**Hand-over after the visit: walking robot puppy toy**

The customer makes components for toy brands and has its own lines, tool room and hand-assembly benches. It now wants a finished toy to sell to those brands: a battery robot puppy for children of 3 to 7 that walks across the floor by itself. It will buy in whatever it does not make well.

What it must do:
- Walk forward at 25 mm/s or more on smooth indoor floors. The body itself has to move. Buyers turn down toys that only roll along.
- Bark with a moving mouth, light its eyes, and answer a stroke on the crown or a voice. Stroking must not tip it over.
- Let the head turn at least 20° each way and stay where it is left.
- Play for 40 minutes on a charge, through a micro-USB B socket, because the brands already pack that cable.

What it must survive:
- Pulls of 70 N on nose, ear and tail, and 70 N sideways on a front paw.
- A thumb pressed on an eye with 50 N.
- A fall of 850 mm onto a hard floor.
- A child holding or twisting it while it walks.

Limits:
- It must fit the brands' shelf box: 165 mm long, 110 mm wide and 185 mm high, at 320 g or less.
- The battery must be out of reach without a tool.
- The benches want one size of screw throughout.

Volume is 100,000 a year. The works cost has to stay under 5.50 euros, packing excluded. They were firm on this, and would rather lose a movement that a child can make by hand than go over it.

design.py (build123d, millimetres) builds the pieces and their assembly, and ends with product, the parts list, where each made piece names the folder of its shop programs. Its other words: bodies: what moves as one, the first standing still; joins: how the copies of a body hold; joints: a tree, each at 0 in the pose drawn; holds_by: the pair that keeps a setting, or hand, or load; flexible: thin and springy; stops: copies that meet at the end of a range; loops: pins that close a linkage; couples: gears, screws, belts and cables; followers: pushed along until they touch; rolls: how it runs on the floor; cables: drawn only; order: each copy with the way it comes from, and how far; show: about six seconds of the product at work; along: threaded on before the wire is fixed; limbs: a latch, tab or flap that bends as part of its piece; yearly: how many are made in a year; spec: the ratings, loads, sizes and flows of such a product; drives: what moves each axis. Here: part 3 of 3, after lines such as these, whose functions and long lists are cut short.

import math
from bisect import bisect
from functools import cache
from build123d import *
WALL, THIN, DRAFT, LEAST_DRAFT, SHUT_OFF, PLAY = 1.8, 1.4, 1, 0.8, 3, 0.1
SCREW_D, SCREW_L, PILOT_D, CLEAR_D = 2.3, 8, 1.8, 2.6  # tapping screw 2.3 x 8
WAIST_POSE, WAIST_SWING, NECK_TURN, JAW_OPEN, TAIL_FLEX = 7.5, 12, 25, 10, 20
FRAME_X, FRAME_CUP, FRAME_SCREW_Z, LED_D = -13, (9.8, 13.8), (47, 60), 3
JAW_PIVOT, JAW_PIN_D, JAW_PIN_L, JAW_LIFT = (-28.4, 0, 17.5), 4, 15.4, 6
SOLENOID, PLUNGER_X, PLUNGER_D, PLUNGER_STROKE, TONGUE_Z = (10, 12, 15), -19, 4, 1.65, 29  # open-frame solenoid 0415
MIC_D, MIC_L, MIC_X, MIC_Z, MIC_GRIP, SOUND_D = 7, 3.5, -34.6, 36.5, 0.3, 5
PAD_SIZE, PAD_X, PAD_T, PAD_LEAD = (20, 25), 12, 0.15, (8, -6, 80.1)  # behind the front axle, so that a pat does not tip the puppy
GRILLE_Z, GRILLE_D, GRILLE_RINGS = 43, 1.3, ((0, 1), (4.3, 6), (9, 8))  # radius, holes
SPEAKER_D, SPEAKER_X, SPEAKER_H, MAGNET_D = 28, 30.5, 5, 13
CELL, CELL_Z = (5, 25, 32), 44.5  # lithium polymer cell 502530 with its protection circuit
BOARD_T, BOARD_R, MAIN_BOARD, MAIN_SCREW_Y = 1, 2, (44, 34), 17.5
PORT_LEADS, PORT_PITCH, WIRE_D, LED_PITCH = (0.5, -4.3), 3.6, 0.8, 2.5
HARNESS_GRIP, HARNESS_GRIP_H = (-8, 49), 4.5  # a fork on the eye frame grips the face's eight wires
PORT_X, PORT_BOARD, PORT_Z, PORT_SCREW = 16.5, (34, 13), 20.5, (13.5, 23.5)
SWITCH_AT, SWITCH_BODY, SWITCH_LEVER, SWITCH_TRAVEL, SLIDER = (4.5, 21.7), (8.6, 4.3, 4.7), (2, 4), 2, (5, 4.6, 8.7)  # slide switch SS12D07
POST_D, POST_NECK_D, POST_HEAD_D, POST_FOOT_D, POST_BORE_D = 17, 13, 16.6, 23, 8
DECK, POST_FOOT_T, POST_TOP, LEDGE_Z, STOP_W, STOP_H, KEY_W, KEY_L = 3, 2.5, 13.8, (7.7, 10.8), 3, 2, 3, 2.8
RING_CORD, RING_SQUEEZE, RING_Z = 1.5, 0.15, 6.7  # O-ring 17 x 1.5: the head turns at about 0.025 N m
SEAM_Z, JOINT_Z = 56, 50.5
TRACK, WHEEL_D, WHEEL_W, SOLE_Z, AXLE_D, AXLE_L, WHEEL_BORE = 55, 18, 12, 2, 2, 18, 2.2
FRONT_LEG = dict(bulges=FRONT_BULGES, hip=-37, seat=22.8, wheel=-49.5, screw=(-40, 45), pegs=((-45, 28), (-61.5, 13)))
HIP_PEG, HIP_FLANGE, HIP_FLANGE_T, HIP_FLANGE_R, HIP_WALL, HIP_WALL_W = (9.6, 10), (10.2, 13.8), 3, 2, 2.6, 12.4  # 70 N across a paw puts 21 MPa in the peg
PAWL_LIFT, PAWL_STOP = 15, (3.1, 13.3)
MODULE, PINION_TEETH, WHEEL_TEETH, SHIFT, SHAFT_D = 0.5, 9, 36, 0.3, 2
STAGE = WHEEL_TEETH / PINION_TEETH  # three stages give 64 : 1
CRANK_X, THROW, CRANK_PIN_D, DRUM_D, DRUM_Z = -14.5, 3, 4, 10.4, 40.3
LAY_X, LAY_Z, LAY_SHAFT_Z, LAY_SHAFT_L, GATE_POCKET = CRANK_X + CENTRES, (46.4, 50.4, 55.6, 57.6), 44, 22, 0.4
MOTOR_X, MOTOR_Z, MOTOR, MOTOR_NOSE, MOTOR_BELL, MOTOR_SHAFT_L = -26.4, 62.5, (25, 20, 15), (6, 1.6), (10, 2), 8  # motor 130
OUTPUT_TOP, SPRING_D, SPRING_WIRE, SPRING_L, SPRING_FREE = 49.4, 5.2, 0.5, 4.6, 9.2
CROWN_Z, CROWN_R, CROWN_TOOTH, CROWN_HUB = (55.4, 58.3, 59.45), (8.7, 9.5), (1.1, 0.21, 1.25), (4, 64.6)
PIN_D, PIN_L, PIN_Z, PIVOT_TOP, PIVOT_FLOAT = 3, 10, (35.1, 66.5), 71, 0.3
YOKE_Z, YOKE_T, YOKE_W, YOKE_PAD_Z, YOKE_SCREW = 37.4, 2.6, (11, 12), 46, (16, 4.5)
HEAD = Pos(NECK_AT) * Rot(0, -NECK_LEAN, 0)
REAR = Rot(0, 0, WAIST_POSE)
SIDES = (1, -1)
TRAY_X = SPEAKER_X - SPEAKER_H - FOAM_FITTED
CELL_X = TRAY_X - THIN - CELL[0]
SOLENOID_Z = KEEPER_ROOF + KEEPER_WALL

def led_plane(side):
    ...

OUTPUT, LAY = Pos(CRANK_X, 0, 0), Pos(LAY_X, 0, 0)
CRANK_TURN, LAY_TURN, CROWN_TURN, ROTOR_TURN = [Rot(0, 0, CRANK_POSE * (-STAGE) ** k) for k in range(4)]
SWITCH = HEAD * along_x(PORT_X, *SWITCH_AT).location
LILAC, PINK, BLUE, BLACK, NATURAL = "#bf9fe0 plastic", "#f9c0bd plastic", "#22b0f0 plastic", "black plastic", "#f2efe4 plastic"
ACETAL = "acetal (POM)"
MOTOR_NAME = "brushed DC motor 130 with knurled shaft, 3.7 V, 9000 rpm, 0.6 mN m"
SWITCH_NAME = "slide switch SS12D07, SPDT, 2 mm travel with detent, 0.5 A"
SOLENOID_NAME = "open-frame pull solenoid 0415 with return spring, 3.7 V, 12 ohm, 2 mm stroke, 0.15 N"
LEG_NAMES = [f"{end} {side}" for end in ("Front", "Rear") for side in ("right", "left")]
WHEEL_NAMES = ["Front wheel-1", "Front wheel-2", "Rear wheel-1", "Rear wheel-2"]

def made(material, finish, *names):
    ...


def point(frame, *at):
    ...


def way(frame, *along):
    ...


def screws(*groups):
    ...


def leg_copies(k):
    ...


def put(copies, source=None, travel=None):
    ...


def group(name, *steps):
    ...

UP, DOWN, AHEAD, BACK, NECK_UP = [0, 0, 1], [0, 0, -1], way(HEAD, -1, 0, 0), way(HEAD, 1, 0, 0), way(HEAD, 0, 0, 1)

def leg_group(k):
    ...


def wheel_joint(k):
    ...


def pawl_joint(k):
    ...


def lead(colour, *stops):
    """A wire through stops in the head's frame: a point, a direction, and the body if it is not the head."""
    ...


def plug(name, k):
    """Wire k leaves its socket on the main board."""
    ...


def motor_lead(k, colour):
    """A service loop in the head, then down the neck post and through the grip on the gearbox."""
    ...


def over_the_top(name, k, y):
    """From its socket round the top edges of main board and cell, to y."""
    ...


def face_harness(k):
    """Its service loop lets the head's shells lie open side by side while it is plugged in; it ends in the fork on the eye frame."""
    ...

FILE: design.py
def eye_lead(k, colour):
    s, apart = SIDES[1 - k // 2], k % 2 - 0.5
    led = led_plane(s).offset(-5).origin
    y = led.Y - LED_PITCH * apart
    return lead(colour, *face_harness(k), ((-6.5, HARNESS_GRIP[0] + 5 * s, 42 + apart), (0.3, s, 0)), ((led.X + 4, y, led.Z - 5), (0, 0, 1)), ((led.X, y, led.Z), (-1, 0, 0)))


def snout_lead(k, colour):
    """Under the eye frame and down the keeper's slot: two wires to the microphone, and two to the solenoid."""
    y, top = k % 2 - 0.5, SOLENOID_Z + SOLENOID[2]
    over = [((FRAME_X, HARNESS_GRIP[0] + 7.5 - k, top + WALL + 0.9), (-1, 0.3, 0))]
    if k < 6:
        end = [((-23, 3 * y, top + WALL + 0.9), (-1, 0, 0)), ((-26.5, 3 * y, top - 0.5), (0, 0, -1)), ((MIC_X + MIC_L, 3 * y, MIC_Z), (-1, 0, 0))]
    else:
        end = [((PLUNGER_X + 0.5, y - 1.5, top + WALL + 0.9), (-1, 0.6, 0)), ((PLUNGER_X - 3, y, top), (0, 0, -1))]
    return lead(colour, *face_harness(k), *over, *end)


def port_lead(k, colour):
    y, z, stops = PORT_LEADS[0] + k * PORT_PITCH, PORT_Z + PORT_LEADS[1], plug("port", k)
    return lead(colour, *stops, ((4.5, (y + stops[0][0][1]) / 2, z + 8), (0, 0, -1)), ((PORT_X - 5, y, z), (1, 0, 0)), ((PORT_X - BOARD_T, y, z), (1, 0, 0)))


def speaker_lead(k, colour):
    return lead(colour, *over_the_top("speaker", k, -7 - k), ((TRAY_X - 1, -5 - 2 * k, 63.7), (1, 0.4, -0.1)), ((SPEAKER_X - 3.6, -3 - 3 * k, 59), (0.1, 0.2, -1)),
                ((SPEAKER_X - 2.4, -2 - 3 * k, GRILLE_Z + 9.5), (0.3, 0, -1)))


CABLES = [
    *[motor_lead(k, colour) for k, colour in enumerate(("red", "black"))],
    *[lead(colour, *over_the_top("cell", k, 1 - k), ((CELL_X + 1.2, 1 - k, CELL_Z + CELL[2] / 2), (0, 0, -1))) for k, colour in enumerate(("red", "black", "yellow"))],
    *[port_lead(k, colour) for k, colour in enumerate(("orange", "black", "brown"))],
    *[speaker_lead(k, colour) for k, colour in enumerate(("white", "blue"))],
    *[eye_lead(k, colour) for k, colour in enumerate(("yellow", "black") * 2)],
    *[snout_lead(4 + k, colour) for k, colour in enumerate(("white", "black", "red", "blue"))],
    lead("green", *plug("touch", 0), ((6, -14, 63), (0, 0.3, 1)), (PAD_LEAD, (0, 0, 1))),
]

product = {
    "name": "Walking robot puppy toy",
    "yearly": 100000,
    "pieces": {
        **made("ABS", LILAC, "Lower chest", "Upper chest", "Lower rump", "Upper rump", "Face shell", "Rear head shell", "Switch slider"),
        **made("ABS", PINK, "Muzzle", "Jaw", *[f"{leg} {half} leg" for leg in LEG_NAMES for half in ("outer", "inner")]),
        **made("ABS", BLACK, "Nose", "Collar", "Neck post"),
        **made("ABS", "white plastic", "Eye frame", "Jaw keeper", "Speaker holder"),
        **made("PC", "#2a1606 plastic", "Eye"),  # smoked, so that its LED shines through; the finish gives only the colour
        **made("TPE", BLUE, "Right ear", "Left ear", "Tail"),  # 90 Shore A, tensile strength 15 MPa or more: 70 N puts 5 MPa in the tail's stem
        **made("TPE", "#eeb0a8 rubber", "Tyre"),
        **made(ACETAL, PINK, "Front wheel", "Rear wheel"),
        **made("PA6", NATURAL, "Motor pinion"),
        **made(ACETAL, NATURAL, "Crown gear", "Lay gear", "Output gear", "Crank"),  # teeth, bores and clutch ridges run in silicone grease
        **made(ACETAL, NATURAL, "Pawl"),  # fitted clean and dry, like its pin and the wheel's ribs: only its own weight drops it
        **made(ACETAL, BLACK, "Gearbox case", "Gearbox lid", "Waist yoke"),
        **made("cold-heading steel C10C", "nickel", "Output shaft"),
        **made("stainless steel 304", "stainless steel", "Clutch spring"),
        **made("foam", "dark grey foam", "Foam pad"),
        **made("FR4", "green", "Main board", "Port board"),
        "Screw": {"bought": f"TAPPING {SCREW_D}x{SCREW_L}"},
        "Axle": {"bought": f"ISO2338 {AXLE_D}x{AXLE_L}"},
        "Lay shaft": {"bought": f"ISO2338 {SHAFT_D}x{LAY_SHAFT_L}"},
        "Waist pin": {"bought": f"ISO2338 {PIN_D}x{PIN_L}"},
        "Tail pin": {"bought": f"ISO2338 {PIN_D}x{PIN_L}"},
        "Friction ring": {"bought": f"O-ring {POST_D} x {RING_CORD}, EPDM 50 Shore A, greased with silicone grease", "material": "rubber EPDM", "finish": "black rubber", "grams": 0.12},
        "Eye LED": {"bought": f"LED {LED_D}", "finish": "clear"},
        "Motor": {"bought": MOTOR_NAME, "material": "steel", "finish": "zinc steel", "grams": 17},
        "Motor shaft": {"bought": MOTOR_NAME, "material": "steel", "finish": "steel", "grams": 0.9},
        "Motor capacitor": {"bought": "ceramic suppression capacitor 100 nF 50 V", "material": "ceramic", "finish": "#c8762a plastic", "grams": 0.1},
        "Jaw solenoid": {"bought": SOLENOID_NAME, "material": "steel", "finish": "zinc steel", "grams": 5},
        "Jaw plunger": {"bought": SOLENOID_NAME, "material": "steel", "finish": "nickel", "grams": 1.6},
        "Speaker": {"bought": "speaker 28 mm, 8 ohm 0.5 W", "material": "steel", "finish": "zinc steel", "grams": 6},
        "Cell": {"bought": "lithium polymer cell 502530, 3.7 V 0.4 Ah, 2 A discharge, with protection circuit and thermistor", "material": "aluminium", "finish": "aluminium", "grams": 8},
        "Microphone": {"bought": "electret microphone 6 mm in a rubber sleeve", "material": "rubber", "finish": "black rubber", "grams": 0.4},
        "Touch pad": {"bought": "self-adhesive copper foil 25 x 20", "material": "copper", "finish": "copper", "grams": 0.5, "flexible": True},
        "USB socket": {"bought": "micro-USB B socket, upright, 5 V", "material": "steel", "finish": "nickel", "grams": 0.4},
        "Power switch": {"bought": SWITCH_NAME, "material": "steel", "finish": "nickel", "grams": 0.5},
        "Power switch lever": {"bought": SWITCH_NAME, "material": "PA6", "finish": BLACK, "grams": 0.1},
    },
    "bodies": {
        "chest": ["Lower chest-1"],
        "rump": ["Lower rump-1", "Upper rump-1", "Tail-1", "Tail pin-1", "Waist yoke-1", *leg_copies(2), *leg_copies(3), *screws("yoke", "rump")],
        "crank": ["Output shaft-1", "Output gear-1", "Clutch spring-1", "Crank-1"],
        "lay gear": ["Lay gear-1"],
        "crown gear": ["Crown gear-1"],
        "rotor": ["Motor shaft-1", "Motor pinion-1"],
        "head": ["Face shell-1", "Rear head shell-1", "Muzzle-1", "Nose-1", "Jaw keeper-1", "Jaw solenoid-1", "Microphone-1", "Eye-1", "Eye-2", "Eye frame-1", "Eye LED-1", "Eye LED-2",
                 "Right ear-1", "Left ear-1", "Touch pad-1", "Speaker-1", "Speaker holder-1", "Cell-1", "Foam pad-1", "Foam pad-2", "Main board-1", "Port board-1", "USB socket-1",
                 "Power switch-1", *screws("nose", "muzzle", "frame", "main", "port", "head")],
        "jaw": ["Jaw-1"],
        "plunger": ["Jaw plunger-1"],
        "slider": ["Power switch lever-1", "Switch slider-1"],
        "front right wheel": ["Front wheel-1"],
        "front left wheel": ["Front wheel-2"],
        "rear right wheel": ["Rear wheel-1", "Tyre-1"],
        "rear left wheel": ["Rear wheel-2", "Tyre-2"],
        "rear right pawl": ["Pawl-1"],
        "rear left pawl": ["Pawl-2"],
    },
    "joins": [
        # A tyre is stretched into its groove and the microphone's sleeve squeezed into its pocket; foil and foam are self-adhesive
        ["Motor pinion-1", "Motor shaft-1", "press"], ["Crank-1", "Output shaft-1", "press"],
        *[[*leg_copies(k)[:2], "glue"] for k in range(4)], ["Tyre-1", "Rear wheel-1", "press"], ["Tyre-2", "Rear wheel-2", "press"], ["Tail pin-1", "Tail-1", "press"],
        ["Eye LED-1", "Eye frame-1", "glue"], ["Eye LED-2", "Eye frame-1", "glue"], ["Microphone-1", "Face shell-1", "press"], ["Touch pad-1", "Rear head shell-1", "glue"],
        ["Foam pad-1", "Cell-1", "glue"], ["Foam pad-2", "Speaker holder-1", "glue"],
        ["Motor capacitor-1", "Motor-1", "solder"], ["USB socket-1", "Port board-1", "solder"], ["Power switch-1", "Port board-1", "solder"],
    ],

    "joints": [
        {"name": "crank", "type": "hinge", "on": "chest", "moves": "crank", "at": [CRANK_X, 0, OUTPUT_TOP], "axis": UP},
        {"name": "lay gear", "type": "hinge", "on": "chest", "moves": "lay gear", "at": [LAY_X, 0, LAY_Z[1]], "axis": UP},
        {"name": "crown gear", "type": "hinge", "on": "chest", "moves": "crown gear", "at": [CRANK_X, 0, CROWN_Z[1]], "axis": UP},
        {"name": "rotor", "type": "hinge", "on": "chest", "moves": "rotor", "at": [MOTOR_X, 0, MOTOR_Z], "axis": [1, 0, 0]},
        # The crank ends the waist's swing. The shells would meet 2 degrees further on.
        {"name": "waist", "type": "hinge", "on": "chest", "moves": "rump", "at": [0, 0, SEAM_Z], "axis": UP, "range": [-WAIST_SWING - WAIST_POSE, WAIST_SWING - WAIST_POSE]},
        {"name": "neck", "type": "hinge", "on": "chest", "moves": "head", "at": point(HEAD, 0, 0, LEDGE_Z[0]), "axis": NECK_UP, "range": [-NECK_TURN, NECK_TURN],
         "holds_by": ["Friction ring-1", "Face shell-1"]},
        {"name": "jaw", "type": "hinge", "on": "head", "moves": "jaw", "at": point(HEAD, *JAW_PIVOT), "axis": [0, -1, 0], "range": [0, JAW_OPEN]},
        {"name": "plunger", "type": "slide", "on": "head", "moves": "plunger", "at": point(HEAD, PLUNGER_X, 0, SOLENOID_Z), "axis": NECK_UP, "range": [0, PLUNGER_STROKE]},
        {"name": "power", "type": "slide", "on": "head", "moves": "slider", "at": point(SWITCH, 0, 0, 3), "axis": [0, -1, 0], "range": [0, SWITCH_TRAVEL],
         "holds_by": ["Power switch-1", "Power switch lever-1"]},
        *[wheel_joint(k) for k in range(4)], pawl_joint(2), pawl_joint(3),
    ],
    "stops": [
        {"joint": "neck", "at": -NECK_TURN, "between": ["Rear head shell-1", "Neck post-1"]}, {"joint": "neck", "at": NECK_TURN, "between": ["Rear head shell-1", "Neck post-1"]},
        {"joint": "jaw", "at": 0, "between": ["Jaw-1", "Jaw keeper-1"]}, {"joint": "jaw", "at": JAW_OPEN, "between": ["Jaw-1", "Jaw keeper-1"]},
        {"joint": "plunger", "at": PLUNGER_STROKE, "between": ["Jaw plunger-1", "Jaw solenoid-1"]},
        *[{"joint": "power", "at": at, "between": ["Power switch lever-1", "Power switch-1"]} for at in (0, SWITCH_TRAVEL)],
        *[{"joint": pawl_joint(k)["name"], "at": PAWL_LIFT, "between": [f"Pawl-{k - 1}", leg_copies(k)[0]]} for k in (2, 3)],
    ],
    "loops": [{"between": ["rump", "crank"], "type": "slot", "at": point(OUTPUT * CRANK_TURN, THROW, 0, YOKE_Z + YOKE_T / 2), "axis": UP, "along": way(REAR, 1, 0, 0)}],
    "couples": [
        {"follows": "lay gear", "drive": "crank", "ratio": -STAGE, "between": ["Lay gear-1", "Output gear-1"]},
        {"follows": "crown gear", "drive": "lay gear", "ratio": -STAGE, "between": ["Crown gear-1", "Lay gear-1"]},
        {"follows": "rotor", "drive": "crown gear", "ratio": -STAGE, "between": ["Motor pinion-1", "Crown gear-1"]},
    ],
    "followers": [{"joint": "jaw", "between": ["Jaw-1", "Jaw plunger-1"], "toward": 1},
                  *[{"joint": pawl_joint(k)["name"], "between": [f"Pawl-{k - 1}", WHEEL_NAMES[k]], "toward": -1} for k in (2, 3)]],
    # 0.6 mN m x 64 x 0.73 at the crank, which is 0.1 N m or more at the waist. The greased clutch (6 to 7 N at a radius of 5.1, friction 0.1 to 0.2)
    # carries the peak and slips at 0.06 to 0.09 N m; the motor would stall at 0.1.
    # The jaw's weight asks 0.04 N of the solenoid's spring.
    "drives": [{"joint": "crank", "by": ["Motor-1", "Motor shaft-1"], "rated": 0.028, "peak": 0.056, "speed": 840},
               {"joint": "plunger", "by": ["Jaw solenoid-1", "Jaw plunger-1"], "rated": 0.15, "peak": 0.25, "speed": 50}],
    "rolls": {"along": [-1, 0, 0], "wheels": [[wheel_joint(k)["name"], copy] for k, copy in enumerate([*WHEEL_NAMES[:2], "Tyre-1", "Tyre-2"])]},
    "limbs": [{"name": "tail", "of": "Tail-1", "box": [[15, -10, 79], [50, 10, 120]], "at": point(REAR, 27.4, 0, 78.4), "axis": way(REAR, 1, 0, 0), "range": [-TAIL_FLEX, TAIL_FLEX]}],
    # Rails. VBUS: 5 V, 0.3 A from the USB socket to the charger U1. VBAT: 3.7 V from the protected cell through BT1 (2 A), to U1 and the load switch, Q3 and Q5.
    # VSW: 3.7 V behind the load switch, 0.5 A in play and 1.4 A at most (motor starting 0.9, solenoid 0.3, amplifier 0.16, U2 0.04).
    # The power switch carries only their gate current, 0.03 mA, and so cuts both drives. +3V: 40 mA from U2, for controller, memory, microphone and eyes.
    # Motor (0.3 A running, 0.9 A starting): resettable fuse F1, MOSFET Q1 with diode D1, latching plug J3 (1 A), two wires down the neck post to a grip on the gearbox.
    # Solenoid: MOSFET Q4 with diode D3, J5. Eye LEDs: a controller pin through R8 and R9, J5. Microphone: Q2, J5.
    # Cell and thermistor: BT1. Port board: J2. Speaker: amplifier U5, J4. Touch pad: a touch pin through R16, J6.
    # There is no brake, encoder, fan or stop button, and no wire crosses the waist.
    "cables": CABLES,
    "order": [
        put("Lower chest-1"),
        group("rump", put("Lower rump-1"), put("Waist yoke-1", UP, 25), put("Waist pin-1", UP, 10), put(screws("yoke"), UP, 20)),
        put("@rump", UP, 30),
        group("gearbox",
              put("Gearbox case-1"), put("Lay shaft-1", UP, 25),
              group("clutch", put("Output shaft-1"), put("Clutch spring-1", DOWN, 20), put("Output gear-1", DOWN, 15), put("Crank-1", DOWN, 12)),
              put("@clutch", UP, 30), put("Lay gear-1", UP, 25), put("Crown gear-1", UP, 15),
              group("motor", put(["Motor-1", "Motor shaft-1"]), put("Motor pinion-1", [1, 0, 0], 10), put("Motor capacitor-1", UP, 8)),
              put("@motor", UP, 15), put("Gearbox lid-1", UP, 20), put(screws("case"), UP, 15), put("Waist pin-2", UP, 10)),
        put("@gearbox", UP, 35),
        put(screws("ears"), UP, 30),
        *[step for k in range(4) for step in (leg_group(k), {"put": [f"@{LEG_NAMES[k].lower()} leg"], "path": [[0, 0, HIP_FLANGE[1] / 2 + 0.5], way(REAR if k > 1 else Pos(), 0, SIDES[k % 2] * 30, 0)]})],
        group("back", put("Upper rump-1"), put("Tail-1", UP, 22), put("Tail pin-1", way(REAR, -1, 0, 0), 12)),
        put("@back", UP, 35),
        put(screws("rump"), DOWN, 20),
        group("shoulders", put("Upper chest-1"), put("Neck post-1", way(HEAD, 0, 0, -1), 20)),
        put("@shoulders", UP, 40),
        put(screws("chest"), DOWN, 20),
        put("Collar-1", NECK_UP, 15),
        put("Friction ring-1", NECK_UP, 10),
        group("face",
              put("Face shell-1"), put("Microphone-1", BACK, 35),
              {"put": ["Jaw-1"], "path": [way(HEAD, -1.2, 0, JAW_LIFT), way(HEAD, -25, 0, 0)]},
              group("keeper", put("Jaw keeper-1"), put(["Jaw solenoid-1", "Jaw plunger-1"], AHEAD, 18)), put("@keeper", BACK, 35),
              group("snout", put("Muzzle-1"), put("Nose-1", AHEAD, 15), put(screws("nose"), BACK, 20)), put("@snout", AHEAD, 20), put(screws("muzzle"), BACK, 35),
              put(["Eye-1", "Eye-2"], BACK, 40),
              group("lights", put("Eye frame-1"), put(["Eye LED-1", "Eye LED-2"], BACK, 10)), put("@lights", BACK, 40), put(screws("frame"), BACK, 20),
              put(["Right ear-1", "Left ear-1"], BACK, 25)),
        group("skull",
              put("Rear head shell-1"), put("Touch pad-1", way(HEAD, -0.3, 0, -1), 10), put("Speaker-1", AHEAD, 35),
              group("holder", put("Speaker holder-1"), put("Foam pad-2", BACK, 5)), put("@holder", AHEAD, 30),
              group("port", put("Port board-1"), put("USB socket-1", BACK, 8), put(["Power switch-1", "Power switch lever-1"], BACK, 8), put("Switch slider-1", BACK, 10)),
              put("@port", AHEAD, 35), put(screws("port"), AHEAD, 25), put("Cell-1", AHEAD, 30),
              put("Foam pad-1", AHEAD, 25), put("Main board-1", AHEAD, 25), put(screws("main"), AHEAD, 25)),
        # Face and skull lie open in two nests beside the neck while their leads are plugged in, the cell's last. Then each arm brings one shell.
        put("@face", AHEAD, 25),
        put("@skull", BACK, 30),
        put(screws("head"), BACK, 50),
    ],
    "show": [
        {"move": {"power": SWITCH_TRAVEL}, "seconds": 0.3}, {"move": {"power": 0}, "seconds": 0.3}, {"light": True, "seconds": 0.3},
        *[{"move": {"plunger": stroke}, "seconds": 0.2} for stroke in (PLUNGER_STROKE, 0) * 2],
        {"move": {"crank": 1800, "roll": 65}, "seconds": 2.2, "steady": True},
        {"move": {"neck": NECK_TURN, "tail": TAIL_FLEX}, "seconds": 0.6}, {"move": {"neck": -NECK_TURN, "tail": -TAIL_FLEX}, "seconds": 0.9},
        {"move": {"neck": 0, "plunger": PLUNGER_STROKE, "tail": 0}, "seconds": 0.5}, {"move": {"plunger": 0}, "seconds": 0.2},
    ],
    "spec": {"size": [146, 99, 165], "grams": 280, "volts": 3.7, "watts": 1.9, "run_hours": 0.67, "use": "toy", "drop_mm": 850,
             "loads": [{"on": "Nose-1", "newtons": 70, "way": AHEAD}, {"on": "Tail-1", "newtons": 70, "way": UP}, {"on": "Left ear-1", "newtons": 70, "way": [0, -1, 0]},
                       {"on": "Front left outer leg-1", "newtons": 70, "way": [0, -1, 0], "at": [FRONT_LEG["wheel"], -TRACK / 2 - 12, 11]}]},
}
